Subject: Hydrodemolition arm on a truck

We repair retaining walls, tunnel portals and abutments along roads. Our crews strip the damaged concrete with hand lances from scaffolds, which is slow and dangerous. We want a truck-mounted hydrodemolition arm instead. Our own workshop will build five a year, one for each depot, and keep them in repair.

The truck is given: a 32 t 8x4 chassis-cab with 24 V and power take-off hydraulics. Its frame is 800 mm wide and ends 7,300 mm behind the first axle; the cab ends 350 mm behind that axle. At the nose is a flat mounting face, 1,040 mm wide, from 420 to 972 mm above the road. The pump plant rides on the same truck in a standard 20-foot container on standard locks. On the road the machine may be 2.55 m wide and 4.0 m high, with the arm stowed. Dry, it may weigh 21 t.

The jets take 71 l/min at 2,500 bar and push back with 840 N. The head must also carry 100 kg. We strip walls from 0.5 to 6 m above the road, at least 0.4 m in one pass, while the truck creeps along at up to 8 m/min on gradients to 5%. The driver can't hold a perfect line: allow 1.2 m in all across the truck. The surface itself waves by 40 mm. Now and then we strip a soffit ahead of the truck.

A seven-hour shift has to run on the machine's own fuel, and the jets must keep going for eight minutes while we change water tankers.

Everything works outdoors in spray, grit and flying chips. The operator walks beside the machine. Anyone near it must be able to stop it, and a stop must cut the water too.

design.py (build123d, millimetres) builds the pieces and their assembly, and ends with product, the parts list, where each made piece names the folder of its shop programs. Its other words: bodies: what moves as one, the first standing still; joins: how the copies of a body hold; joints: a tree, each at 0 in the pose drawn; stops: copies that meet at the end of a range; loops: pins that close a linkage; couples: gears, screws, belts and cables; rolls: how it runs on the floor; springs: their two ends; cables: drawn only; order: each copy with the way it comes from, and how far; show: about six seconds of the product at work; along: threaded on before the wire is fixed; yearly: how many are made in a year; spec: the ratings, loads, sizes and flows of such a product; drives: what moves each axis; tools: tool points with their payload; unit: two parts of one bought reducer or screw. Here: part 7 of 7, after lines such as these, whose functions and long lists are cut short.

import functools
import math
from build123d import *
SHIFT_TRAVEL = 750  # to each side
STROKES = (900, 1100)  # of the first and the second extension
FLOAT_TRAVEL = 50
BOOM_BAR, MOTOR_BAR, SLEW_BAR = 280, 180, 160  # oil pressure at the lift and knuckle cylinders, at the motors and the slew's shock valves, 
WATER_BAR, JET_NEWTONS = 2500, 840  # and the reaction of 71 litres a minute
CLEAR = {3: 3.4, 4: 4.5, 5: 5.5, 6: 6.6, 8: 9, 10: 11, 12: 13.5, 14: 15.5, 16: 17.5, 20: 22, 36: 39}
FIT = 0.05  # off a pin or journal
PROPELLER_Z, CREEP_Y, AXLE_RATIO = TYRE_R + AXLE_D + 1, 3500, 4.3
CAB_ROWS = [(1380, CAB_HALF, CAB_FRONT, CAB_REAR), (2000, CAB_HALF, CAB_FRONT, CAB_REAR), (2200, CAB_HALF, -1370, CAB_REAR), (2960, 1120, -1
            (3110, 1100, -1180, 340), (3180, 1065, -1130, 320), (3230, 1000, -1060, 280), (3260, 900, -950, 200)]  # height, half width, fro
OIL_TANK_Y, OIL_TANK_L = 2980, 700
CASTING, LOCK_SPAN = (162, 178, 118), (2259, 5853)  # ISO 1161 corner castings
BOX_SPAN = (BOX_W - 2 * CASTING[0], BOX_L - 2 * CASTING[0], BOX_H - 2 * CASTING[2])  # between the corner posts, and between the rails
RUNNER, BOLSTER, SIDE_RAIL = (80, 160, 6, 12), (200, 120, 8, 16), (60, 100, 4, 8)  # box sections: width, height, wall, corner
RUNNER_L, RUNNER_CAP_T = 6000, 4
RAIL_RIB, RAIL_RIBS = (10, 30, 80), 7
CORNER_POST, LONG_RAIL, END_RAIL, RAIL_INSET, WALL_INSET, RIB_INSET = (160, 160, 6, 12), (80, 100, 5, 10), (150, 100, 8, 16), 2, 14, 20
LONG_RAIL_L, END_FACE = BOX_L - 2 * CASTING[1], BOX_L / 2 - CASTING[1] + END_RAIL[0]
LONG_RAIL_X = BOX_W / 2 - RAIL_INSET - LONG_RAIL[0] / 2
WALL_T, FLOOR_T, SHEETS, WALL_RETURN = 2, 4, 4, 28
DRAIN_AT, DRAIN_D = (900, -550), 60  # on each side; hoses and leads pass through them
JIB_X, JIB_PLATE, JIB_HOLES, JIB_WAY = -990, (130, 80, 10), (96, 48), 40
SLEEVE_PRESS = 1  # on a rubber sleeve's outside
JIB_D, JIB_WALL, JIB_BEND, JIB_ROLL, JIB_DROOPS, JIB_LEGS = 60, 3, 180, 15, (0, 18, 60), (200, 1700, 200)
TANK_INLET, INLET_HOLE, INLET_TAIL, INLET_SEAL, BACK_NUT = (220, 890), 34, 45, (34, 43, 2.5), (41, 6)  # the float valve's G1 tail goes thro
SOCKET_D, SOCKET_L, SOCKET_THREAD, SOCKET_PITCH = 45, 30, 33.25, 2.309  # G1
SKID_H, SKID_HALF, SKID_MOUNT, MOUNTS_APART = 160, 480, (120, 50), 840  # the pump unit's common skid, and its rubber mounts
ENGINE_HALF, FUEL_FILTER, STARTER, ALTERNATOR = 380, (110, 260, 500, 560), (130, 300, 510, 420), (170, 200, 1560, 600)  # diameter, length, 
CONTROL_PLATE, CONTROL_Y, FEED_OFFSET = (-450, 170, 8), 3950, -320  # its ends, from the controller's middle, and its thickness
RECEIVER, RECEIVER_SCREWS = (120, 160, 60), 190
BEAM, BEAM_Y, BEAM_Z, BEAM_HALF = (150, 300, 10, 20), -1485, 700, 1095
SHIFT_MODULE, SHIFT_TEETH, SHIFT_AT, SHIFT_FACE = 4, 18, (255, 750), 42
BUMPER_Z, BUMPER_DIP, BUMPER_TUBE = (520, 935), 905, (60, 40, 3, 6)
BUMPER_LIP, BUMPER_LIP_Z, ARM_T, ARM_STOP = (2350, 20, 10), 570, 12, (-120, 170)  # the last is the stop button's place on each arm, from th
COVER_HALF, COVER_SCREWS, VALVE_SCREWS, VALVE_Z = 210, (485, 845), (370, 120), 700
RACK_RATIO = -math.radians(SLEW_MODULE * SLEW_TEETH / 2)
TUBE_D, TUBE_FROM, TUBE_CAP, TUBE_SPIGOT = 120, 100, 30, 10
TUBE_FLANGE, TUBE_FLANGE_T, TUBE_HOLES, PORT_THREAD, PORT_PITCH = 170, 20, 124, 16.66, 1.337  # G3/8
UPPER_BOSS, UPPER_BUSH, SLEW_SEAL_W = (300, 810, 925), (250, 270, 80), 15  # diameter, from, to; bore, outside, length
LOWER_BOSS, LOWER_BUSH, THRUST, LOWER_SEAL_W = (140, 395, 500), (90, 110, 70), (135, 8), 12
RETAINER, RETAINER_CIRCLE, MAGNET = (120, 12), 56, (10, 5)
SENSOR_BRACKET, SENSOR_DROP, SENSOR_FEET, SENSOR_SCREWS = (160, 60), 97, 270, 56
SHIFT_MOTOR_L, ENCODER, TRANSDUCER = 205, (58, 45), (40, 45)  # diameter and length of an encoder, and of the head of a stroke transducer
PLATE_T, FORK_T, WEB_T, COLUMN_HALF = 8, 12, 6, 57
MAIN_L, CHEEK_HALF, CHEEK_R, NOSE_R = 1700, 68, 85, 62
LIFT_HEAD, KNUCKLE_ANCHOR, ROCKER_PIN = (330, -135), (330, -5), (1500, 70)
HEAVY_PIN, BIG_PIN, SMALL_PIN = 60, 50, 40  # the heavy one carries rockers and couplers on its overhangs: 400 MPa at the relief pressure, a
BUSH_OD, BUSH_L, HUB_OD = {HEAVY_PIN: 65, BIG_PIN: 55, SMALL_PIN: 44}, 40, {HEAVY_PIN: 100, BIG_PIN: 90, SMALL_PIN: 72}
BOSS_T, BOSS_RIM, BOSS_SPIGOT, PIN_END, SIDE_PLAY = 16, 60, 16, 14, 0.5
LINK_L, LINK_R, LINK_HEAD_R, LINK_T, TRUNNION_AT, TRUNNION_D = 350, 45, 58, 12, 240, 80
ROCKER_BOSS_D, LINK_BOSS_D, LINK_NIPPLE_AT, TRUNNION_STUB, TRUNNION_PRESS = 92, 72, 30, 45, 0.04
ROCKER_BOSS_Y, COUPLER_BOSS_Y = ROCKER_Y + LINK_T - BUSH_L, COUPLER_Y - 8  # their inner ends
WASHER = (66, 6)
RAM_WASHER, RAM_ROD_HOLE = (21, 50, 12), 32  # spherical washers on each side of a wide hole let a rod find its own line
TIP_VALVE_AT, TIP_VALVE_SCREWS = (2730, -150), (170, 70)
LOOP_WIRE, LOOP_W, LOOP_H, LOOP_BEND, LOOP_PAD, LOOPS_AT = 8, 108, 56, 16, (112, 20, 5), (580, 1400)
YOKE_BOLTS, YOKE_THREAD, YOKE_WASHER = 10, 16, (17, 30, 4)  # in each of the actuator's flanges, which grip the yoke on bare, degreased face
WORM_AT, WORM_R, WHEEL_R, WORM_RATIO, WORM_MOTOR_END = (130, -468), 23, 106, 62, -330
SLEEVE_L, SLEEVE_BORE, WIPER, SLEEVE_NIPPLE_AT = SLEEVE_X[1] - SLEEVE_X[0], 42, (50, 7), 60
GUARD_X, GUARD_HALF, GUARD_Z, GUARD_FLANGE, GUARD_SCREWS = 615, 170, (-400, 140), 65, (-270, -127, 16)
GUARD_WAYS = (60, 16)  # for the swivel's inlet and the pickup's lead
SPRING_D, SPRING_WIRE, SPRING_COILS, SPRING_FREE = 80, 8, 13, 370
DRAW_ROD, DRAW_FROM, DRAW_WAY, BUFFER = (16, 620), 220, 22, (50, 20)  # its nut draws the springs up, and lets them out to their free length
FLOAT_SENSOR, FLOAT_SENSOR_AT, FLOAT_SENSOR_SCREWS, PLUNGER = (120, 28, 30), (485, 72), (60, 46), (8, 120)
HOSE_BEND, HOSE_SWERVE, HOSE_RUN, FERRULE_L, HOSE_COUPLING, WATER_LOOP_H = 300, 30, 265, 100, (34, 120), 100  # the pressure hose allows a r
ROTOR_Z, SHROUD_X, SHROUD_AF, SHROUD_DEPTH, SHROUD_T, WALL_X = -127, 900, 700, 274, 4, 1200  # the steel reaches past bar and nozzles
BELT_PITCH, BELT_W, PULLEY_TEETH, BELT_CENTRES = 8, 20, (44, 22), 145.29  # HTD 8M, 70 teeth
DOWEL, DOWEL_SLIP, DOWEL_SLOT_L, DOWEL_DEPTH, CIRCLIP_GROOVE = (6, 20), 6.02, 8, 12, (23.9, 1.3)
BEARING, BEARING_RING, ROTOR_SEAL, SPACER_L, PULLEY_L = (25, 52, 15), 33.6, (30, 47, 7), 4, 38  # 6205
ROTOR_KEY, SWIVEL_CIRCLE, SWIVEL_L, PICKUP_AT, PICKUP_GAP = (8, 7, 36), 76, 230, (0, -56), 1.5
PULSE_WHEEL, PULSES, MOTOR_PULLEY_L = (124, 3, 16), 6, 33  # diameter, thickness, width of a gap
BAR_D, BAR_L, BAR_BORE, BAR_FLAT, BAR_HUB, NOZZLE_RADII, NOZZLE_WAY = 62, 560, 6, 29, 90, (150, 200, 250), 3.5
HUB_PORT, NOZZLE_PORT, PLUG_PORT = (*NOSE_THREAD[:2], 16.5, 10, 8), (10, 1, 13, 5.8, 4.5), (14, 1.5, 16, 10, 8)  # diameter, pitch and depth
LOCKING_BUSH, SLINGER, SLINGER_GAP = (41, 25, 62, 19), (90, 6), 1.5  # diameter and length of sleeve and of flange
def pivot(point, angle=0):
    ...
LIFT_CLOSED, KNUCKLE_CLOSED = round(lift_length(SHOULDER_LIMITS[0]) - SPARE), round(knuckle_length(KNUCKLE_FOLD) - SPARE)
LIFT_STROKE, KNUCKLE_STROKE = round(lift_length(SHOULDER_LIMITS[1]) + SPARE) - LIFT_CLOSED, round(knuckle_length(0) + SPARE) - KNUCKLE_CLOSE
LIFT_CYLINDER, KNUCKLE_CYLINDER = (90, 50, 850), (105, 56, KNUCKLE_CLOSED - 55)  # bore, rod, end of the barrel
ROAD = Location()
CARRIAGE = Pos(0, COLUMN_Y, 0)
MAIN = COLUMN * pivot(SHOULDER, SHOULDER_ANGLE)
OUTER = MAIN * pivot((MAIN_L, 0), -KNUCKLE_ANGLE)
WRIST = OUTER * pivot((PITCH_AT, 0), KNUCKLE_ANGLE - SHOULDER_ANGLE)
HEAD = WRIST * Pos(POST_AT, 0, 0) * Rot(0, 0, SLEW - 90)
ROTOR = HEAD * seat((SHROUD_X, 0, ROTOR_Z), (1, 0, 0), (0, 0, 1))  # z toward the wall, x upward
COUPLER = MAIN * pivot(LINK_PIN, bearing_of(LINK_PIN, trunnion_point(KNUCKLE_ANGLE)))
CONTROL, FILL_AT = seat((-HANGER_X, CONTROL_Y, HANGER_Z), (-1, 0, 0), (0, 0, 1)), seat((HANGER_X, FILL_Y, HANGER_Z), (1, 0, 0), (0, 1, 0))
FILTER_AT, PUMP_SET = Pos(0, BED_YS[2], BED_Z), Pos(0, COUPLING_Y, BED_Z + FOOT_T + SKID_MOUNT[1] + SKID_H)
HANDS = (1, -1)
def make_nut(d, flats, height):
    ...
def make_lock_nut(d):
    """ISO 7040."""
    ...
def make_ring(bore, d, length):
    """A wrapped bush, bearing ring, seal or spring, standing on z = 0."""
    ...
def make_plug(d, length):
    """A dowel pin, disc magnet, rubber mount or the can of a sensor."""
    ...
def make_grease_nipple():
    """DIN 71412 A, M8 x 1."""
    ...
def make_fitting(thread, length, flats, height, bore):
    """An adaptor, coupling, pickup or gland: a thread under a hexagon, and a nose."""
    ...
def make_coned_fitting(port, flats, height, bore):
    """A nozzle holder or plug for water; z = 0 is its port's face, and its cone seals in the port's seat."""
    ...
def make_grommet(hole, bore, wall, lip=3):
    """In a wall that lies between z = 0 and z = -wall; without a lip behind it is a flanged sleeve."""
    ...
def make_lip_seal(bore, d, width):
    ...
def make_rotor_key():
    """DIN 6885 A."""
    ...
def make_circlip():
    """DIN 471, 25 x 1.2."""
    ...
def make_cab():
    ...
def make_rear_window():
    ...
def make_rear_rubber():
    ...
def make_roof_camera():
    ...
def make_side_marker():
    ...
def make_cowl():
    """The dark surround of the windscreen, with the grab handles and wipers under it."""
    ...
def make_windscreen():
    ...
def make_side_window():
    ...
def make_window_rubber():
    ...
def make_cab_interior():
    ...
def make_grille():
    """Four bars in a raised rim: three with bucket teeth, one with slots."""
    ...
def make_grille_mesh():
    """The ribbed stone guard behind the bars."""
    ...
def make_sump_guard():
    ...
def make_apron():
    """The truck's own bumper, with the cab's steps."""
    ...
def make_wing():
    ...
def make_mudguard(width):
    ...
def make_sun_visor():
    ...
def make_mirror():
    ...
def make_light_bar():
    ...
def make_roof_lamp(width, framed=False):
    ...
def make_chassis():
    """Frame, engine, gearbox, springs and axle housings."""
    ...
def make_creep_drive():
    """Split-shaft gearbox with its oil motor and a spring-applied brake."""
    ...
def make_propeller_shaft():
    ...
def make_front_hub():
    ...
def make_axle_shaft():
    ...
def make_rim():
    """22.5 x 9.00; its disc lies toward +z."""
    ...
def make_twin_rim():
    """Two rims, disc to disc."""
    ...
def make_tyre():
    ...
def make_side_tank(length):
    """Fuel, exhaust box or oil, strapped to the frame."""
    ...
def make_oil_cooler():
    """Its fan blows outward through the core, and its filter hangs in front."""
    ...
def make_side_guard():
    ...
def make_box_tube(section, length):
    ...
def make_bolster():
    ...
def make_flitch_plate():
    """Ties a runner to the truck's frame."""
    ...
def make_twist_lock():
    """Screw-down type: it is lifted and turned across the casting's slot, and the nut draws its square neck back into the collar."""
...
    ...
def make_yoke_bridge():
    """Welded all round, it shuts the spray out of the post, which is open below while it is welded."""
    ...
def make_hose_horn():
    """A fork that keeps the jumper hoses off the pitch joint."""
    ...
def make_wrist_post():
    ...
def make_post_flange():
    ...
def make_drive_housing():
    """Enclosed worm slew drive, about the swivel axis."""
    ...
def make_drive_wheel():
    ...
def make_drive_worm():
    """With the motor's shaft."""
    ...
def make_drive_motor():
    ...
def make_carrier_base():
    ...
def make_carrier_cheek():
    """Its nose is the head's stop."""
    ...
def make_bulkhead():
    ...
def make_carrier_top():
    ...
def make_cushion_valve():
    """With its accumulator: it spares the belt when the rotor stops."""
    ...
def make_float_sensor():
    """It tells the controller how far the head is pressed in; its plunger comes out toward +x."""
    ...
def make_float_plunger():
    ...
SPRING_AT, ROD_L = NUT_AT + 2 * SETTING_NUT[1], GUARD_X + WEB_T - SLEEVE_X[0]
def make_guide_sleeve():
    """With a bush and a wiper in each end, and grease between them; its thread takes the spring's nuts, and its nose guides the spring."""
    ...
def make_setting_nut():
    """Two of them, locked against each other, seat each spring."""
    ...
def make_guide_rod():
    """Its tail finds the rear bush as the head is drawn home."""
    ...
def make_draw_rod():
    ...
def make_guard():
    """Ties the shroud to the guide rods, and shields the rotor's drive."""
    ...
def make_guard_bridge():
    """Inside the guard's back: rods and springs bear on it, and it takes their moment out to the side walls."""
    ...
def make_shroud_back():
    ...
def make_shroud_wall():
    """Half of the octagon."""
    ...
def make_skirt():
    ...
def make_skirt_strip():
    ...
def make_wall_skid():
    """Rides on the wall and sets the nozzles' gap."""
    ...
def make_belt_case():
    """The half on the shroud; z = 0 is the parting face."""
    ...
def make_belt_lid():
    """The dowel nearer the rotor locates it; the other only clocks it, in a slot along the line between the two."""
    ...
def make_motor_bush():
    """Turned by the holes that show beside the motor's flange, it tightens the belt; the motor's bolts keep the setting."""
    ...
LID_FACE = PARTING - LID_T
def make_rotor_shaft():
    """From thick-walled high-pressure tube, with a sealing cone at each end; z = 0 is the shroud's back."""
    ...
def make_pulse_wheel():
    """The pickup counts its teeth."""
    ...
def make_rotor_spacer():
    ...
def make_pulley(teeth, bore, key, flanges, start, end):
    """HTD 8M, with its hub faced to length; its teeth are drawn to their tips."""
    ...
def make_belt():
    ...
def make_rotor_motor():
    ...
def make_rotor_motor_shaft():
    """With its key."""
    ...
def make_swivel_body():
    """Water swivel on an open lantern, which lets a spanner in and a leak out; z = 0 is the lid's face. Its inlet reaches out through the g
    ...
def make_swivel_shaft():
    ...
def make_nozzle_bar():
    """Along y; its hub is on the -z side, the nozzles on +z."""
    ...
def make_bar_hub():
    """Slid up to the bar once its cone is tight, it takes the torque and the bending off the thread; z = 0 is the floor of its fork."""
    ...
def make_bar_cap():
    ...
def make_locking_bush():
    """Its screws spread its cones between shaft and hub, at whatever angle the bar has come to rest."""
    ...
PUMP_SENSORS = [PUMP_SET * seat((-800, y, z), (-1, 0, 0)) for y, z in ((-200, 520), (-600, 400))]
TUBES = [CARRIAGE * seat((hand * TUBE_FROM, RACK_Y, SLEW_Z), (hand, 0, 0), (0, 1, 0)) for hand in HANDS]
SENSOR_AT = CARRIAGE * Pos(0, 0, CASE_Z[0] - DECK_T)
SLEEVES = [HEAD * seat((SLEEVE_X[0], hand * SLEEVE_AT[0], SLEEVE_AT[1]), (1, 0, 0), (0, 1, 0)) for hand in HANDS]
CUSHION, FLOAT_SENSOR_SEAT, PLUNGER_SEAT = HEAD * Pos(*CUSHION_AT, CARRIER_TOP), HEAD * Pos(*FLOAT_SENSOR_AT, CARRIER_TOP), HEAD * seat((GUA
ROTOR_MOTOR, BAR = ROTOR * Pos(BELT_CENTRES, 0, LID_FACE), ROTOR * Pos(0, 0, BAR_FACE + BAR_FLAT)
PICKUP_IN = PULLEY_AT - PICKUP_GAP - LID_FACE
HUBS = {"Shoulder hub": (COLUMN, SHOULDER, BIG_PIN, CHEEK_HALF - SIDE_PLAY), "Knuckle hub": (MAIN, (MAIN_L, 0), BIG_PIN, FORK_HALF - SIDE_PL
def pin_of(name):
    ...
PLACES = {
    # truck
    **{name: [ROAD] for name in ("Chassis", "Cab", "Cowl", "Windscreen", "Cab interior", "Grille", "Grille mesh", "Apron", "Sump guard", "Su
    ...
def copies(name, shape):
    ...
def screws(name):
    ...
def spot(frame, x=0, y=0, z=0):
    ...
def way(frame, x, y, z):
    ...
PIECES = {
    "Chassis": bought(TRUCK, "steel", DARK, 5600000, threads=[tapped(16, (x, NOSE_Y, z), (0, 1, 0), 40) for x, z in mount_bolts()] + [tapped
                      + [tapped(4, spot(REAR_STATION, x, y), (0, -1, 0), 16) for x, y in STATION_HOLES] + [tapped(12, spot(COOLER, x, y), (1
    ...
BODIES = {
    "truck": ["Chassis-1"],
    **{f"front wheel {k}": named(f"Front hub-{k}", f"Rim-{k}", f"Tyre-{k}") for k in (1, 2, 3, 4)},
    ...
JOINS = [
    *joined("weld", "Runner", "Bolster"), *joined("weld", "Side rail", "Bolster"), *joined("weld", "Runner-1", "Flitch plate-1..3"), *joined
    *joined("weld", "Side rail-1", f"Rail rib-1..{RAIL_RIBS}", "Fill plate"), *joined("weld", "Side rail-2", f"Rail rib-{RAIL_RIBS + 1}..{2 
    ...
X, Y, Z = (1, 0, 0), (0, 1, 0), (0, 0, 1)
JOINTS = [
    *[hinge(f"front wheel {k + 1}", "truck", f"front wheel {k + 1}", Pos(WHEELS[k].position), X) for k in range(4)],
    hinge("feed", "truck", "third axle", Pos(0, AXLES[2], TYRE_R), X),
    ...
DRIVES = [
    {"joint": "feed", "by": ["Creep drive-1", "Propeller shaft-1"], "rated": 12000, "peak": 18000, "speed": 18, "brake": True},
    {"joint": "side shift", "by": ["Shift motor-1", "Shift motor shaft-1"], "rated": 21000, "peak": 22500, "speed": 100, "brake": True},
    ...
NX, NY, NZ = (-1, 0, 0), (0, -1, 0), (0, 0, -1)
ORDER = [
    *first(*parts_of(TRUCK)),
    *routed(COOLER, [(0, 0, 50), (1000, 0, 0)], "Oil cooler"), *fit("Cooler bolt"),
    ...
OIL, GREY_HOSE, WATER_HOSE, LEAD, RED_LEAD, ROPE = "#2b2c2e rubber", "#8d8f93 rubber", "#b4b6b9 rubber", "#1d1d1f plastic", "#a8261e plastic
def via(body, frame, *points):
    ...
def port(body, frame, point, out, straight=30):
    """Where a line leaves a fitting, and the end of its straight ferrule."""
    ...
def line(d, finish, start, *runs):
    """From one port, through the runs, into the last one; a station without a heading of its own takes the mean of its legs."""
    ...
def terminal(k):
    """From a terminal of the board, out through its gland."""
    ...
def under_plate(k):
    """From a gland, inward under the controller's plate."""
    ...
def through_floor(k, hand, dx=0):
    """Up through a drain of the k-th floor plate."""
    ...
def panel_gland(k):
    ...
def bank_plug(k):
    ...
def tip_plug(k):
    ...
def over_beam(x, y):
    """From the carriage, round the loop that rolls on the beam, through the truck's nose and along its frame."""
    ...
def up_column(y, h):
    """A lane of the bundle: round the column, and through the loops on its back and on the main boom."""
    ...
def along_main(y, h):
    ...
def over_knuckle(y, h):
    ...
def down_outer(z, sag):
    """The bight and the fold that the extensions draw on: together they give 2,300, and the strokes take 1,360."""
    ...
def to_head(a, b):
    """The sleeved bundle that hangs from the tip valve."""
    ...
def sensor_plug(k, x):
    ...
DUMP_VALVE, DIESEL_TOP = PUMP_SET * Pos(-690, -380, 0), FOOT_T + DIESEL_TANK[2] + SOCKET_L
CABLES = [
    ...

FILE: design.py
    line(7, LEAD, terminal(6), via("truck", CONTROL, (-165, 20, 70), (-160, -100, 75), (-155, FEED_OFFSET + 90, 70)), port("truck", CONTROL, (-RECEIVER[0] / 2, FEED_OFFSET + 20, 30), NX)),
    line(7, LEAD, port("truck", CONTROL, (-RECEIVER[0] / 2, FEED_OFFSET - 10, 30), NX), via("truck", ROAD, (-1130, 3560, 1010), (-800, 3500, 1100), (-540, 3300, 1170), (-500, 2500, 1170), (-500, 700, 1170), (-550, 330, 1250)),
         port("truck", ROAD, (-560, 250, CAB_ROWS[0][0]), NZ)),
    # the pump's panel, with the dump valve, the pressure transducer, the inlet switch and the level switch
    line(8, LEAD, terminal(4), under_plate(4), via("truck", ROAD, (-850, 4050, 1250), (-400, 4250, 1330), (400, 4750, 1330), (830, 5200, 1350)), through_floor(3, 1), via("truck", ROAD, (700, 5180, 2300)), panel_gland(5)),
    *[line(7, LEAD, panel_gland(k), via("truck", PUMP_SET, (400, 200, 1000 - 30 * k), (-500, 0, 950 - 30 * k), (-930, y + 40, z + 130)), end) for k, (y, z, end) in enumerate(
        [(-380, 720, port("truck", DUMP_VALVE, (-55, 0, 720), NX, 110)), (-200, 520, port("truck", PUMP_SENSORS[0], (0, 0, TRANSDUCER[1]), Z)), (-600, 400, port("truck", PUMP_SENSORS[1], (0, 0, TRANSDUCER[1]), Z))])],
    line(6, LEAD, panel_gland(3), via("truck", ROAD, (450, 3700, 2600), (-380, 3250, 2100)), port("truck", PLACES["Level switch"][0], (0, 0, 60), Z)),
    # the arm's rail and bus
    line(9, LEAD, bank_plug(0), via("carriage", CARRIAGE, (-150, -228, 510), (-260, -210, 540), (-400, -60, 760), (-410, 200, 1010), (-230, 300, 1090), (-130, 405, 1100)), over_beam(-20, BEAM_Y + 35),
         via("truck", ROAD, (-640, 2100, 760), (-600, 2520, 1130), (-620, 3400, 1130), (-830, 3800, 1080)), under_plate(1), terminal(1)),
    line(6, LEAD, bank_plug(3), via("carriage", CARRIAGE, (0, -200, 380), (0, -70, 280)), port("carriage", SENSOR_AT, (0, 0, -SENSOR_DROP), NZ, 14)),
    line(6, LEAD, bank_plug(6), via("carriage", CARRIAGE, (150, -228, 510), (250, -200, 560), (258, -125, 700)), port("carriage", PLACES["Shift encoder"][0], (0, 0, ENCODER[1]), Z)),
    line(8, LEAD, bank_plug(1), via("carriage", CARRIAGE, (-130, -245, 490), (-260, -255, 560), (-290, -235, 850)), up_column(32, 0)[1:], via("main boom", MAIN, (400, 10, 150), (530, -90, 160), (600, -150, 85)), sensor_plug(0, -7)),
    line(8, LEAD, sensor_plug(0, 7), via("main boom", MAIN, (680, -150, 85), (780, -80, 185), (1000, 32, 150)), along_main(32, 0)[1:], over_knuckle(32, 0), via("outer boom", OUTER, (300, -165, 230), (395, -165, 45)), sensor_plug(1, -7)),
    line(8, LEAD, sensor_plug(1, 7), via("outer boom", OUTER, (465, -165, -55), (450, -50, -170), (410, 110, -110), (400, 150, 10)), down_outer(0, 700), via("second extension", OUTER, (2480, 160, -260), (2650, 115, -320)),
         tip_plug(2)),
    line(6, LEAD, sensor_plug(1, 0), via("outer boom", OUTER, (400, -165, 70), (200, -150, 270), (-40, -30, 270), (-85, 35, 215)), port("outer boom", PLACES["First transducer"][0], (0, 0, TRANSDUCER[1]), Z, 20)),
    line(6, LEAD, sensor_plug(1, 0), via("outer boom", OUTER, (450, -170, -70), (560, -200, -270)), via("first extension", OUTER, (680, -200, -70), (690, -110, 150)),
         port("first extension", PLACES["Second transducer"][0], (0, 0, TRANSDUCER[1]), Z, 20)),
    line(6, LEAD, tip_plug(0), via("second extension", OUTER, (2800, 60, -330), (2930, -120, -260)), via("wrist", WRIST, (60, -220, -130)), sensor_plug(2, -7)),
    line(6, LEAD, sensor_plug(2, 7), via("wrist", WRIST, (170, -220, -130), (40, -120, -330)), via("carrier", HEAD, (-380, -40, -400), (-470, 80, -450)), port("carrier", PLACES["Swivel encoder"][0], (0, 0, ENCODER[1]), Z, 20)),
    line(6, LEAD, port("carrier", PLACES["Swivel encoder"][0], (14, 0, ENCODER[1]), Z, 20), via("carrier", HEAD, (-425, 185, -455), (-300, 215, -430), (50, 185, -390), (330, 165, -270), (470, 160, -180)),
         port("carrier", FLOAT_SENSOR_SEAT, (0, FLOAT_SENSOR[1] / 2, 22), Y, 35)),
    line(6, LEAD, tip_plug(1), via("second extension", OUTER, (2745, 90, -380)), to_head(8, -8)[3:], via("carrier", HEAD, (250, 160, -235), (470, 125, -140)),
         via("head", HEAD, *[(GUARD_X + x, -PICKUP_AT[1], ROTOR_Z) for x in (-40, 3)]), port("head", ROTOR, (*PICKUP_AT, LID_FACE - 35), NZ)),
]


if __name__ == "__main__":
    assembly = Compound(children=[
        *copies("Chassis", make_chassis()),  # Chassis
        *copies("Cab", make_cab()),  # Cab
        *copies("Cowl", make_cowl()),  # Cowl
        *copies("Windscreen", make_windscreen()),  # Windscreen
        *copies("Cab interior", make_cab_interior()),  # Cab interior
        *copies("Grille", make_grille()),  # Grille
        *copies("Grille mesh", make_grille_mesh()),  # Grille mesh
        *copies("Sump guard", make_sump_guard()),  # Sump guard
        *copies("Apron", make_apron()),  # Apron
        *copies("Sun visor", make_sun_visor()),  # Sun visor
        *copies("Side window", make_side_window()),  # Side window
        *copies("Rear window", make_rear_window()),  # Rear window
        *copies("Rear rubber", make_rear_rubber()),  # Rear rubber
        *copies("Window rubber", make_window_rubber()),  # Window rubber
        *copies("Cab stop", make_stop_head()),  # Cab stop
        *copies("Mirror", make_mirror()),  # Mirror
        *copies("Light bar", make_light_bar()),  # Light bar
        *copies("Beacon", make_roof_lamp(320)),  # Beacon
        *copies("Work lamp", make_roof_lamp(210, True)),  # Work lamp
        *copies("Roof camera", make_roof_camera()),  # Roof camera
        *copies("Wing", make_wing()),  # Wing
        *copies("Side marker", make_side_marker()),  # Side marker
        *copies("Mudguard", make_mudguard(380)),  # Mudguard
        *copies("Twin mudguard", make_mudguard(680)),  # Twin mudguard
        *copies("Fuel tank", make_side_tank(900)),  # Fuel tank
        *copies("Exhaust box", make_side_tank(700)),  # Exhaust box
        *copies("Oil supply", make_side_tank(OIL_TANK_L)),  # Oil supply
        *copies("Oil cooler", make_oil_cooler()),  # Oil cooler
        *screws("Cooler bolt"),  # Cooler bolt
        *copies("Side guard", make_side_guard()),  # Side guard
        *copies("Creep drive", make_creep_drive()),  # Creep drive
        *copies("Propeller shaft", make_propeller_shaft()),  # Propeller shaft
        *copies("Front hub", make_front_hub()),  # Front hub
        *copies("Axle shaft", make_axle_shaft()),  # Axle shaft
        *copies("Rim", make_rim()),  # Rim
        *copies("Twin rim", make_twin_rim()),  # Twin rim
        *copies("Tyre", make_tyre()),  # Tyre
        *copies("Runner", make_box_tube(RUNNER, RUNNER_L)),  # Runner
        *copies("Runner cap", make_runner_cap()),  # Runner cap
        *copies("Bolster", make_bolster()),  # Bolster
        *copies("Side rail", make_box_tube(SIDE_RAIL, LOCK_SPAN[1] - BOLSTER[0])),  # Side rail
        *copies("Rail rib", make_flat_bar(*RAIL_RIB)),  # Rail rib
        *copies("Flitch plate", make_flitch_plate()),  # Flitch plate
        *screws("Flitch bolt"),  # Flitch bolt
        *copies("Lock collar", make_lock_collar()),  # Lock collar
        *copies("Control plate", make_control_plate()),  # Control plate
        *copies("Fill plate", make_fill_plate()),  # Fill plate
        *copies("Twist lock", make_twist_lock()),  # Twist lock
        *copies("Twist lock nut", make_nut(36, 55, 29)),  # Twist lock nut
        *copies("Left casting", make_corner_casting(-1)),  # Left casting
        *copies("Right casting", make_corner_casting(1)),  # Right casting
        *copies("Corner post", make_box_tube(CORNER_POST, BOX_SPAN[2])),  # Corner post
        *copies("Long rail", make_box_tube(LONG_RAIL, LONG_RAIL_L)),  # Long rail
        *copies("Front sill", make_end_rail()),  # Front sill
        *copies("Jib rail", make_jib_rail()),  # Jib rail
        *copies("Hose sleeve", make_grommet(JIB_WAY + SLEEVE_PRESS, 28, END_RAIL[0], 0)),  # Hose sleeve
        *copies("Rear rail", make_rear_rail()),  # Rear rail
        *copies("Bearer", make_box_tube(LONG_RAIL, 2 * LONG_RAIL_X - LONG_RAIL[0])),  # Bearer
        *copies("Floor plate", make_floor_plate()),  # Floor plate
        *copies("Floor grommet", make_grommet(DRAIN_D, 50, FLOOR_T)),  # Floor grommet
        *copies("Roof sheet", make_roof_sheet()),  # Roof sheet
        *copies("Bed plate", make_bed_plate()),  # Bed plate
        *copies("Side panel", make_side_panel()),  # Side panel
        *copies("Intake louvre", make_intake_louvre()),  # Intake louvre
        *copies("Front panel", make_front_panel()),  # Front panel
        *copies("Flat panel", make_flat_panel()),  # Flat panel
        *copies("Louvre panel", make_louvre_panel()),  # Louvre panel
        *copies("Service door", make_service_door()),  # Service door
        *copies("Rear panel", make_rear_panel()),  # Rear panel
        *screws("Rear bolt"),  # Rear bolt
        *copies("Louvre frame", make_louvre_frame()),  # Louvre frame
        *copies("Louvre slat", make_louvre_slat()),  # Louvre slat
        *copies("Jib plate", make_jib_plate()),  # Jib plate
        *copies("Hose jib", make_hose_jib()),  # Hose jib
        *copies("Jib sleeve", make_grommet(JIB_D - 2 * JIB_WALL + SLEEVE_PRESS, 28, 40, 0)),  # Jib sleeve
        *screws("Jib bolt"),  # Jib bolt
        *copies("Tank shell", make_tank_shell()),  # Tank shell
        *copies("Tank front", make_tank_front()),  # Tank front
        *copies("Tank rear", make_tank_rear()),  # Tank rear
        *copies("Tank lid", make_tank_lid()),  # Tank lid
        *copies("Tank foot", make_tank_foot()),  # Tank foot
        *copies("Tank socket", make_tank_socket()),  # Tank socket
        *copies("Float valve", make_float_valve()),  # Float valve
        *copies("Inlet seal", make_ring(*INLET_SEAL)),  # Inlet seal
        *copies("Back nut", make_nut(SOCKET_THREAD, *BACK_NUT)),  # Back nut
        *copies("Level switch", make_fitting(SOCKET_THREAD, SOCKET_L, 41, 60, 0)),  # Level switch
        *copies("Tank hatch", make_tank_hatch()),  # Tank hatch
        *screws("Hatch screw"),  # Hatch screw
        *copies("Fill coupling", make_fitting(SOCKET_THREAD, 20, 46, 60, 24)),  # Fill coupling
        *copies("Diesel coupling", make_fitting(SOCKET_THREAD, 20, 41, 80, 24)),  # Diesel coupling
        *copies("Diesel tank", make_diesel_tank()),  # Diesel tank
        *screws("Diesel tank bolt"),  # Diesel tank bolt
        *screws("Tank bolt"),  # Tank bolt
        *copies("Pump engine", make_pump_engine()),  # Pump engine
        *copies("Fuel filter", make_fuel_filter()),  # Fuel filter
        *copies("Starter", make_engine_machine(*STARTER[:2])),  # Starter
        *copies("Alternator", make_engine_machine(*ALTERNATOR[:2])),  # Alternator
        *copies("Starter battery", make_starter_battery()),  # Starter battery
        *copies("Battery strap", make_battery_strap()),  # Battery strap
        *copies("Battery isolator", make_battery_isolator()),  # Battery isolator
        *copies("Water pump", make_water_pump()),  # Water pump
        *copies("Pump skid", make_pump_skid()),  # Pump skid
        *copies("Skid foot", make_machine_foot()),  # Skid foot
        *copies("Skid mount", make_plug(*SKID_MOUNT)),  # Skid mount
        *copies("Booster pump", make_booster_pump()),  # Booster pump
        *copies("Safety valve", make_plug(70, 220)),  # Safety valve
        *copies("Pressure transducer", make_plug(*TRANSDUCER)),  # Pressure transducer
        *copies("Inlet switch", make_plug(*TRANSDUCER)),  # Inlet switch
        *copies("Pump panel", make_pump_panel()),  # Pump panel
        *copies("Water filter", make_water_filter()),  # Water filter
        *screws("Bed bolt"),  # Bed bolt
        *copies("Beam", make_beam()),  # Beam
        *copies("Beam end", make_beam_end()),  # Beam end
        *copies("Rail", make_rail()),  # Rail
        *copies("Shift guide", make_shift_guide()),  # Shift guide
        *screws("Shift guide screw"),  # Shift guide screw
        *copies("Mounting plate", make_mounting_plate()),  # Mounting plate
        *screws("Mounting bolt"),  # Mounting bolt
        *copies("Rack seat", make_rack_seat()),  # Rack seat
        *copies("Shift rack", make_shift_rack()),  # Shift rack
        *screws("Rack screw"),  # Rack screw
        *copies("Bumper face", make_bumper_face()),  # Bumper face
        *copies("Bumper tube", make_box_tube(BUMPER_TUBE, 2 * BEAM_HALF)),  # Bumper tube
        *copies("Bumper lip", make_flat_bar(*BUMPER_LIP)),  # Bumper lip
        *copies("Bumper cap", make_bumper_cap()),  # Bumper cap
        *copies("Cap handle", make_hose_loop()),  # Cap handle
        *copies("Bumper arm", make_bumper_arm()),  # Bumper arm
        *screws("Arm bolt"),  # Arm bolt
        *copies("Headlamp", make_headlamp()),  # Headlamp
        *screws("Headlamp screw"),  # Headlamp screw
        *copies("Indicator", make_indicator()),  # Indicator
        *screws("Indicator screw"),  # Indicator screw
        *copies("Number plate", make_number_plate()),  # Number plate
        *screws("Number screw"),  # Number screw
        *copies("Number nut", make_lock_nut(6)),  # Number nut
        *copies("Carriage back", make_carriage_back()),  # Carriage back
        *copies("Carriage side", make_carriage_side()),  # Carriage side
        *copies("Upper deck", make_carriage_deck(UPPER_BOSS[0], False)),  # Upper deck
        *copies("Lower deck", make_carriage_deck(LOWER_BOSS[0], True)),  # Lower deck
        *copies("Upper boss", make_upper_boss()),  # Upper boss
        *copies("Lower boss", make_lower_boss()),  # Lower boss
        *copies("Upper bush", make_upper_bush()),  # Upper bush
        *copies("Lower bush", make_lower_bush()),  # Lower bush
        *copies("Slew seal", make_lip_seal(*UPPER_BUSH[:2], SLEW_SEAL_W)),  # Slew seal
        *copies("Lower seal", make_lip_seal(*LOWER_BUSH[:2], LOWER_SEAL_W)),  # Lower seal
        *copies("Slide block", make_slide_block()),  # Slide block

        *screws("Slide screw"),  # Slide screw
        *copies("Carriage cover", make_carriage_cover()),  # Carriage cover
        *screws("Cover bolt"),  # Cover bolt
        *copies("Slew rack", make_slew_rack()),  # Slew rack
        *copies("Slew piston", make_slew_piston()),  # Slew piston
        *copies("Piston seal", make_piston_seal()),  # Piston seal
        *copies("Rack shoe", make_rack_shoe()),  # Rack shoe
        *screws("Shoe screw"),  # Shoe screw
        *copies("Mesh greaser", make_mesh_greaser()),  # Mesh greaser
        *copies("Slew tube", make_slew_tube()),  # Slew tube
        *copies("Tube cap", make_slew_tube_cap()),  # Tube cap
        *copies("Tube flange", make_slew_tube_flange()),  # Tube flange
        *screws("Tube screw"),  # Tube screw
        *copies("Port adaptor", make_fitting(PORT_THREAD, 12, 22, 22, 9)),  # Port adaptor
        *copies("Shift motor", make_shift_motor()),  # Shift motor
        *copies("Shift motor shaft", make_shift_motor_shaft()),  # Shift motor shaft
        *copies("Shift encoder", make_plug(*ENCODER)),  # Shift encoder
        *screws("Shift motor screw"),  # Shift motor screw
        *copies("Shift pinion", make_shift_pinion()),  # Shift pinion
        *copies("Pinion washer", make_pinion_washer()),  # Pinion washer
        *screws("Pinion screw"),  # Pinion screw
        *copies("Valve bank", make_valve_bank(7, VALVE_SCREWS)),  # Valve bank
        *screws("Valve screw"),  # Valve screw
        *copies("Feed valve", make_valve_bank(2, TIP_VALVE_SCREWS)),  # Feed valve
        *copies("Control box", make_control_box()),  # Control box
        *copies("Sealing washer", make_ring(6.7, 11, 1)),  # Sealing washer
        *screws("Control box screw"),  # Control box screw
        *copies("Control board", make_control_board()),  # Control board
        *screws("Board screw"),  # Board screw
        *copies("Control lid", make_control_lid()),  # Control lid
        *screws("Lid screw"),  # Lid screw
        *copies("Cable gland", make_fitting(16, 8, 19, 25, 9)),  # Cable gland
        *copies("Stop button", make_stop_body()),  # Stop button
        *copies("Stop head", make_stop_head()),  # Stop head
        *copies("Stop contacts", make_stop_contacts()),  # Stop contacts
        *copies("Radio receiver", make_radio_receiver()),  # Radio receiver
        *screws("Receiver screw"),  # Receiver screw
        *copies("Stop station", make_stop_station()),  # Stop station
        *copies("Station head", make_stop_head()),  # Station head
        *screws("Station screw"),  # Station screw
        *copies("Sensor bracket", make_sensor_bracket()),  # Sensor bracket
        *screws("Bracket screw"),  # Bracket screw
        *copies("Slew sensor", make_sensor(36)),  # Slew sensor
        *screws("Slew sensor screw"),  # Slew sensor screw
        *copies("Slew shaft", make_slew_shaft()),  # Slew shaft
        *copies("Retainer", make_retainer()),  # Retainer
        *screws("Retainer bolt"),  # Retainer bolt
        *copies("Sensor magnet", make_plug(*MAGNET)),  # Sensor magnet
        *copies("Column foot", make_column_foot()),  # Column foot
        *screws("Foot screw"),  # Foot screw
        *copies("Column side", make_column_side()),  # Column side
        *copies("Column front", make_web(web_line(False), COLUMN_HALF)),  # Column front
        *copies("Column rear", make_web(web_line(True), COLUMN_HALF)),  # Column rear
        *copies("Lift barrel", make_barrel(*LIFT_CYLINDER, LIFT_STROKE, 2 * (COLUMN_HALF - SIDE_PLAY), SMALL_PIN)),  # Lift barrel
        *copies("Lift rod", make_piston_rod(*LIFT_CYLINDER[:2], LIFT_CLOSED, 2 * (CHEEK_HALF - SIDE_PLAY), SMALL_PIN)),  # Lift rod
        *copies("Lift foot pin", pin_of("Lift foot pin")),  # Lift foot pin
        *copies("Shoulder pin", pin_of("Shoulder pin")),  # Shoulder pin
        *copies("Lift head pin", pin_of("Lift head pin")),  # Lift head pin
        *copies("Anchor pin", pin_of("Anchor pin")),  # Anchor pin
        *copies("Knuckle pin", pin_of("Knuckle pin")),  # Knuckle pin
        *copies("Rocker pin", pin_of("Rocker pin")),  # Rocker pin
        *copies("Link pin", pin_of("Link pin")),  # Link pin
        *copies("Shoulder hub", make_hub(*HUBS["Shoulder hub"][2:])),  # Shoulder hub
        *copies("Knuckle hub", make_hub(*HUBS["Knuckle hub"][2:])),  # Knuckle hub
        *copies("Rocker hub", make_hub(*HUBS["Rocker hub"][2:])),  # Rocker hub
        *copies("Small boss", make_pin_boss(SMALL_PIN)),  # Small boss
        *copies("Big boss", make_pin_boss(BIG_PIN)),  # Big boss
        *copies("Big bush", make_ring(BIG_PIN, BUSH_OD[BIG_PIN], BUSH_L)),  # Big bush
        *copies("Small bush", make_ring(SMALL_PIN, BUSH_OD[SMALL_PIN], BUSH_L)),  # Small bush
        *copies("Keeper", make_keeper()),  # Keeper
        *screws("Keeper bolt"),  # Keeper bolt
        *copies("Grease nipple", make_grease_nipple()),  # Grease nipple
        *copies("Main cheek", make_main_cheek()),  # Main cheek
        *copies("Main back", make_web(MAIN_BACK, CHEEK_HALF, PLATE_T)),  # Main back
        *copies("Main belly", make_web(MAIN_BELLY, CHEEK_HALF, PLATE_T)),  # Main belly
        *copies("Hose loop", make_hose_loop()),  # Hose loop
        *copies("Loop pad", make_flat_bar(*LOOP_PAD)),  # Loop pad
        *copies("Inclinometer", make_sensor(24)),  # Inclinometer
        *screws("Inclinometer screw"),  # Inclinometer screw
        *copies("Knuckle barrel", make_barrel(*KNUCKLE_CYLINDER, KNUCKLE_STROKE, 2 * (ROCKER_BOSS_Y - SIDE_PLAY), HEAVY_PIN)),  # Knuckle barrel
        *copies("Knuckle rod", make_piston_rod(*KNUCKLE_CYLINDER[:2], KNUCKLE_CLOSED, 2 * (CHEEK_HALF - SIDE_PLAY), BIG_PIN)),  # Knuckle rod
        *copies("Link", make_link()),  # Link
        *copies("Coupler", make_coupler()),  # Coupler
        *copies("Rocker boss", make_rocker_boss()),  # Rocker boss
        *copies("Link bush", make_ring(HEAVY_PIN, BUSH_OD[HEAVY_PIN], BUSH_L)),  # Link bush
        *copies("Coupler boss", make_coupler_boss()),  # Coupler boss
        *copies("Coupler bush", make_coupler_bush()),  # Coupler bush
        *copies("Fork plate", make_fork_plate()),  # Fork plate
        *copies("Trunnion", make_trunnion()),  # Trunnion
        *copies("Trunnion ring", make_ring(TRUNNION_STUB, BIG_PIN, BUSH_L)),  # Trunnion ring
        *copies("End washer", make_washer(CLEAR[16], *WASHER)),  # End washer
        *screws("Trunnion bolt"),  # Trunnion bolt
        *copies("Outer shell", make_half_shell(0)),  # Outer shell
        *copies("First shell", make_half_shell(1)),  # First shell
        *copies("Second shell", make_half_shell(2)),  # Second shell
        *copies("Outer collar", make_collar(0)),  # Outer collar
        *copies("First collar", make_collar(1)),  # First collar
        *copies("Second collar", make_collar(2)),  # Second collar
        *copies("Ram rest", make_ram_rest()),  # Ram rest
        *copies("Boom band", make_boom_band()),  # Boom band
        *copies("Hose hanger", make_hose_hanger()),  # Hose hanger
        *copies("Tail pad", make_tail_pad()),  # Tail pad
        *screws("Tail pad screw"),  # Tail pad screw
        *copies("Mouth pad", make_mouth_pad()),  # Mouth pad
        *copies("Pad shim", make_pad_shim()),  # Pad shim
        *screws("Mouth pad bolt"),  # Mouth pad bolt
        *copies("First barrel", make_ram_barrel(STROKES[0])),  # First barrel
        *copies("Second barrel", make_ram_barrel(STROKES[1])),  # Second barrel
        *copies("First rod", make_ram_rod(STROKES[0])),  # First rod
        *copies("Second rod", make_ram_rod(STROKES[1])),  # Second rod
        *screws("Ram screw"),  # Ram screw
        *copies("Ram nut", make_lock_nut(20)),  # Ram nut
        *copies("Ram washer", make_ring(*RAM_WASHER)),  # Ram washer
        *copies("First transducer", make_plug(*TRANSDUCER)),  # First transducer
        *copies("Second transducer", make_plug(*TRANSDUCER)),  # Second transducer
        *copies("Tip plate", make_tip_plate()),  # Tip plate
        *copies("Valve hanger", make_valve_hanger()),  # Valve hanger
        *copies("Tip valve", make_valve_bank(3, TIP_VALVE_SCREWS)),  # Tip valve
        *copies("Pitch actuator", make_actuator_housing()),  # Pitch actuator
        *screws("Actuator bolt"),  # Actuator bolt
        *copies("Pitch shaft", make_actuator_shaft()),  # Pitch shaft
        *copies("Yoke side", make_yoke_side()),  # Yoke side
        *copies("Yoke washer", make_ring(*YOKE_WASHER)),  # Yoke washer
        *screws("Yoke bolt"),  # Yoke bolt
        *copies("Yoke bridge", make_yoke_bridge()),  # Yoke bridge
        *copies("Hose horn", make_hose_horn()),  # Hose horn
        *copies("Wrist post", make_wrist_post()),  # Wrist post
        *copies("Post flange", make_post_flange()),  # Post flange
        *screws("Post bolt"),  # Post bolt
        *copies("Swivel wheel", make_drive_wheel()),  # Swivel wheel
        *copies("Swivel housing", make_drive_housing()),  # Swivel housing
        *copies("Swivel worm", make_drive_worm()),  # Swivel worm
        *copies("Swivel motor", make_drive_motor()),  # Swivel motor
        *copies("Swivel encoder", make_plug(*ENCODER)),  # Swivel encoder
        *copies("Carrier base", make_carrier_base()),  # Carrier base
        *screws("Carrier bolt"),  # Carrier bolt
        *copies("Carrier cheek", make_carrier_cheek()),  # Carrier cheek
        *copies("Bulkhead", make_bulkhead()),  # Bulkhead
        *copies("Carrier top", make_carrier_top()),  # Carrier top
        *copies("Water loop", make_hose_loop(WATER_LOOP_H)),  # Water loop
        *copies("Cushion valve", make_cushion_valve()),  # Cushion valve
        *screws("Cushion screw"),  # Cushion screw
        *copies("Guide sleeve", make_guide_sleeve()),  # Guide sleeve
        *copies("Rod wiper", make_lip_seal(SMALL_PIN - 2 * FIT, *WIPER)),  # Rod wiper
        *copies("Guide rod", make_guide_rod()),  # Guide rod
        *copies("Float spring", make_ring(SPRING_D - 2 * SPRING_WIRE, SPRING_D, ROD_L - SPRING_AT)),  # Float spring
        *copies("Setting nut", make_setting_nut()),  # Setting nut
        *copies("Draw rod", make_draw_rod()),  # Draw rod
        *copies("Anchor nut", make_lock_nut(16)),  # Anchor nut
        *copies("Float buffer", make_ring(DRAW_ROD[0], *BUFFER)),  # Float buffer
        *copies("Draw nut", make_lock_nut(16)),  # Draw nut
        *copies("Float sensor", make_float_sensor()),  # Float sensor
        *screws("Float sensor screw"),  # Float sensor screw
        *copies("Float plunger", make_float_plunger()),  # Float plunger
        *copies("Plunger nut", make_lock_nut(6)),  # Plunger nut
        *copies("Guard", make_guard()),  # Guard
        *copies("Guard bridge", make_guard_bridge()),  # Guard bridge
        *screws("Bridge bolt"),  # Bridge bolt
        *copies("Hose grommet", make_grommet(GUARD_WAYS[0], 50, WEB_T)),  # Hose grommet
        *copies("Lead grommet", make_grommet(GUARD_WAYS[1], 10, WEB_T)),  # Lead grommet
        *screws("Guard bolt"),  # Guard bolt
        *copies("Guard nut", make_lock_nut(10)),  # Guard nut
        *copies("Shroud back", make_shroud_back()),  # Shroud back
        *copies("Shroud wall", make_shroud_wall()),  # Shroud wall
        *copies("Wall skid", make_wall_skid()),  # Wall skid
        *copies("Skirt", make_skirt()),  # Skirt
        *copies("Skirt strip", make_skirt_strip()),  # Skirt strip
        *screws("Skirt bolt"),  # Skirt bolt
        *copies("Skirt nut", make_lock_nut(8)),  # Skirt nut
        *copies("Belt case", make_belt_case()),  # Belt case
        *copies("Belt lid", make_belt_lid()),  # Belt lid
        *copies("Case dowel", make_plug(*DOWEL)),  # Case dowel
        *screws("Case screw"),  # Case screw
        *screws("Case bolt"),  # Case bolt
        *copies("Rotor seal", make_lip_seal(*ROTOR_SEAL)),  # Rotor seal
        *copies("Bearing inner ring", make_ring(BEARING[0], BEARING_RING, BEARING[2])),  # Bearing inner ring
        *copies("Bearing outer ring", make_ring(BEARING_RING, *BEARING[1:])),  # Bearing outer ring
        *copies("Rotor shaft", make_rotor_shaft()),  # Rotor shaft
        *copies("Rotor spacer", make_rotor_spacer()),  # Rotor spacer
        *copies("Rotor key", make_rotor_key()),  # Rotor key
        *copies("Rotor circlip", make_circlip()),  # Rotor circlip
        *copies("Rotor pulley", make_pulley(PULLEY_TEETH[0], BEARING[0] + 0.02, (8, 3.3), HANDS, PULSE_WHEEL[1], PULLEY_L)),  # Rotor pulley
        *copies("Pulse wheel", make_pulse_wheel()),  # Pulse wheel
        *copies("Motor pulley", make_pulley(PULLEY_TEETH[1], 16, (5, 2.3), (-1,), 0, MOTOR_PULLEY_L)),  # Motor pulley
        *copies("Belt", make_belt()),  # Belt
        *copies("Motor bush", make_motor_bush()),  # Motor bush
        *copies("Rotor motor", make_rotor_motor()),  # Rotor motor
        *copies("Rotor motor shaft", make_rotor_motor_shaft()),  # Rotor motor shaft
        *copies("Motor washer", make_ring(8.4, 16, 1.6)),  # Motor washer
        *screws("Rotor motor bolt"),  # Rotor motor bolt
        *copies("Water swivel", make_swivel_body()),  # Water swivel
        *copies("Water swivel shaft", make_swivel_shaft()),  # Water swivel shaft
        *screws("Water swivel screw"),  # Water swivel screw
        *copies("Rotor pickup", make_fitting(12, PICKUP_IN, 17, 35, 0)),  # Rotor pickup
        *copies("Rotor slinger", make_ring(ROTOR_SEAL[0] - SLEEVE_PRESS, *SLINGER)),  # Rotor slinger
        *copies("Locking bush", make_locking_bush()),  # Locking bush
        *copies("Bar hub", make_bar_hub()),  # Bar hub
        *copies("Nozzle bar", make_nozzle_bar()),  # Nozzle bar
        *copies("Nozzle", make_coned_fitting(NOZZLE_PORT, 14, 20, 0.7)),  # Nozzle
        *copies("Bar plug", make_coned_fitting(PLUG_PORT, 19, 9, 0)),  # Bar plug
        *copies("Bar cap", make_bar_cap()),  # Bar cap
        *screws("Bar cap bolt"),  # Bar cap bolt
    ])

product = {
    "name": "Truck-mounted hydrodemolition arm",
    "yearly": 5,
    "pieces": PIECES,
    "bodies": BODIES,
    "joins": JOINS,
    "joints": JOINTS,
    "stops": [
        {"joint": "side shift", "at": SHIFT_TRAVEL, "between": ["Carriage back-1", "Bumper arm-1"]},
        {"joint": "side shift", "at": -SHIFT_TRAVEL, "between": ["Carriage back-1", "Bumper arm-2"]},
        {"joint": "float", "at": 0, "between": ["Guard bridge-1", "Float buffer-1"]},
        {"joint": "float", "at": FLOAT_TRAVEL, "between": ["Guard-1", "Carrier cheek-1"]},
    ],
    "loops": [
        {"between": ["lift rod", "main boom"], "at": spot(MAIN * pivot(LIFT_HEAD)), "axis": way(MAIN, *Y)},
        {"between": ["coupler", "outer boom"], "at": spot(OUTER, TRUNNION_AT), "axis": way(MAIN, *Y)},
        {"between": ["knuckle barrel", "coupler"], "at": spot(COUPLER), "axis": way(MAIN, *Y)},
    ],
    "couples": [
        {"follows": "propeller shaft", "drive": "feed", "ratio": AXLE_RATIO, "between": ["Propeller shaft-1", "Axle shaft-1"], "unit": True},
        {"follows": "fourth axle", "drive": "propeller shaft", "ratio": 1 / AXLE_RATIO, "between": ["Axle shaft-2", "Propeller shaft-1"], "unit": True},
        {"follows": "shift pinion", "drive": "side shift", "ratio": math.degrees(2 / (SHIFT_MODULE * SHIFT_TEETH)), "between": ["Shift pinion-1", "Shift rack-1"]},
        {"follows": "slew rack", "drive": "slew", "ratio": RACK_RATIO, "between": ["Slew rack-1", "Slew shaft-1"]},
        {"follows": "worm", "drive": "swivel", "ratio": WORM_RATIO, "between": ["Swivel worm-1", "Swivel wheel-1"], "unit": True},
        {"follows": "rotor motor", "drive": "rotor", "between": ["Motor pulley-1", "Rotor pulley-1"], "belt": "Belt-1"},
    ],
    "springs": [{"copy": f"Float spring-{k + 1}", "from": ["carrier", spot(sleeve, 0, 0, SPRING_AT)], "to": ["head", spot(sleeve, 0, 0, ROD_L)]} for k, sleeve in enumerate(SLEEVES)],
    "rolls": {"along": list(NY), "wheels": [[f"front wheel {k}", f"Tyre-{k}"] for k in (1, 2, 3, 4)] + [["feed", "Tyre-6"], ["fourth axle", "Tyre-10"]], "driven_by": "feed"},
    "drives": DRIVES,
    "tools": [{"on": "Shroud back-1", "at": spot(HEAD, WALL_X, 0, ROTOR_Z), "payload_kg": 100}],
    "cables": CABLES,
    "order": ORDER,
    "show": [
        {"move": {"float": 20, "rotor": 360}, "seconds": 0.5},
        {"move": {"feed": 70, "rotor": 2160}, "seconds": 1.5, "steady": True},
        {"move": {"shoulder": 6, "knuckle": 16, "pitch": -22, "first extension": -400, "rotor": 3240}, "seconds": 1},
        {"move": {"feed": 0, "rotor": 5040}, "seconds": 1.5, "steady": True},
        {"move": {"float": 0, "side shift": 500, "slew": 35, "shoulder": 32, "knuckle": -12, "pitch": -20, "swivel": 70, "first extension": 0, "second extension": 600}, "seconds": 2},
        {"move": {"side shift": 0, "slew": 0, "shoulder": 0, "knuckle": 0, "pitch": 0, "swivel": 0, "second extension": 0}, "seconds": 2},
    ],
    "spec": {
        "grams": 18500000,
        "volts": 24,
        "loads": [{"on": "Shroud back-1", "newtons": JET_NEWTONS, "way": way(ROTOR, *NZ)}, {"in": "Slew tube-1", "bar": MOTOR_BAR}],
        "flows": [{"of": "oil", "bar": MOTOR_BAR, "in": spot(tube, 0, 0, TUBE_L + TUBE_CAP + 18), "out": spot(tube, 0, 0, TUBE_L - TUBE_SPIGOT - 20), "bore": 8} for tube in TUBES]
        + [{"of": "water", "bar": WATER_BAR, "in": spot(ROTOR, 0, 0, LID_FACE - SWIVEL_L + 4), "out": spot(BAR, 0, NOZZLE_RADII[2], BAR_FLAT + 18), "bore": 0.7}],
    },
}
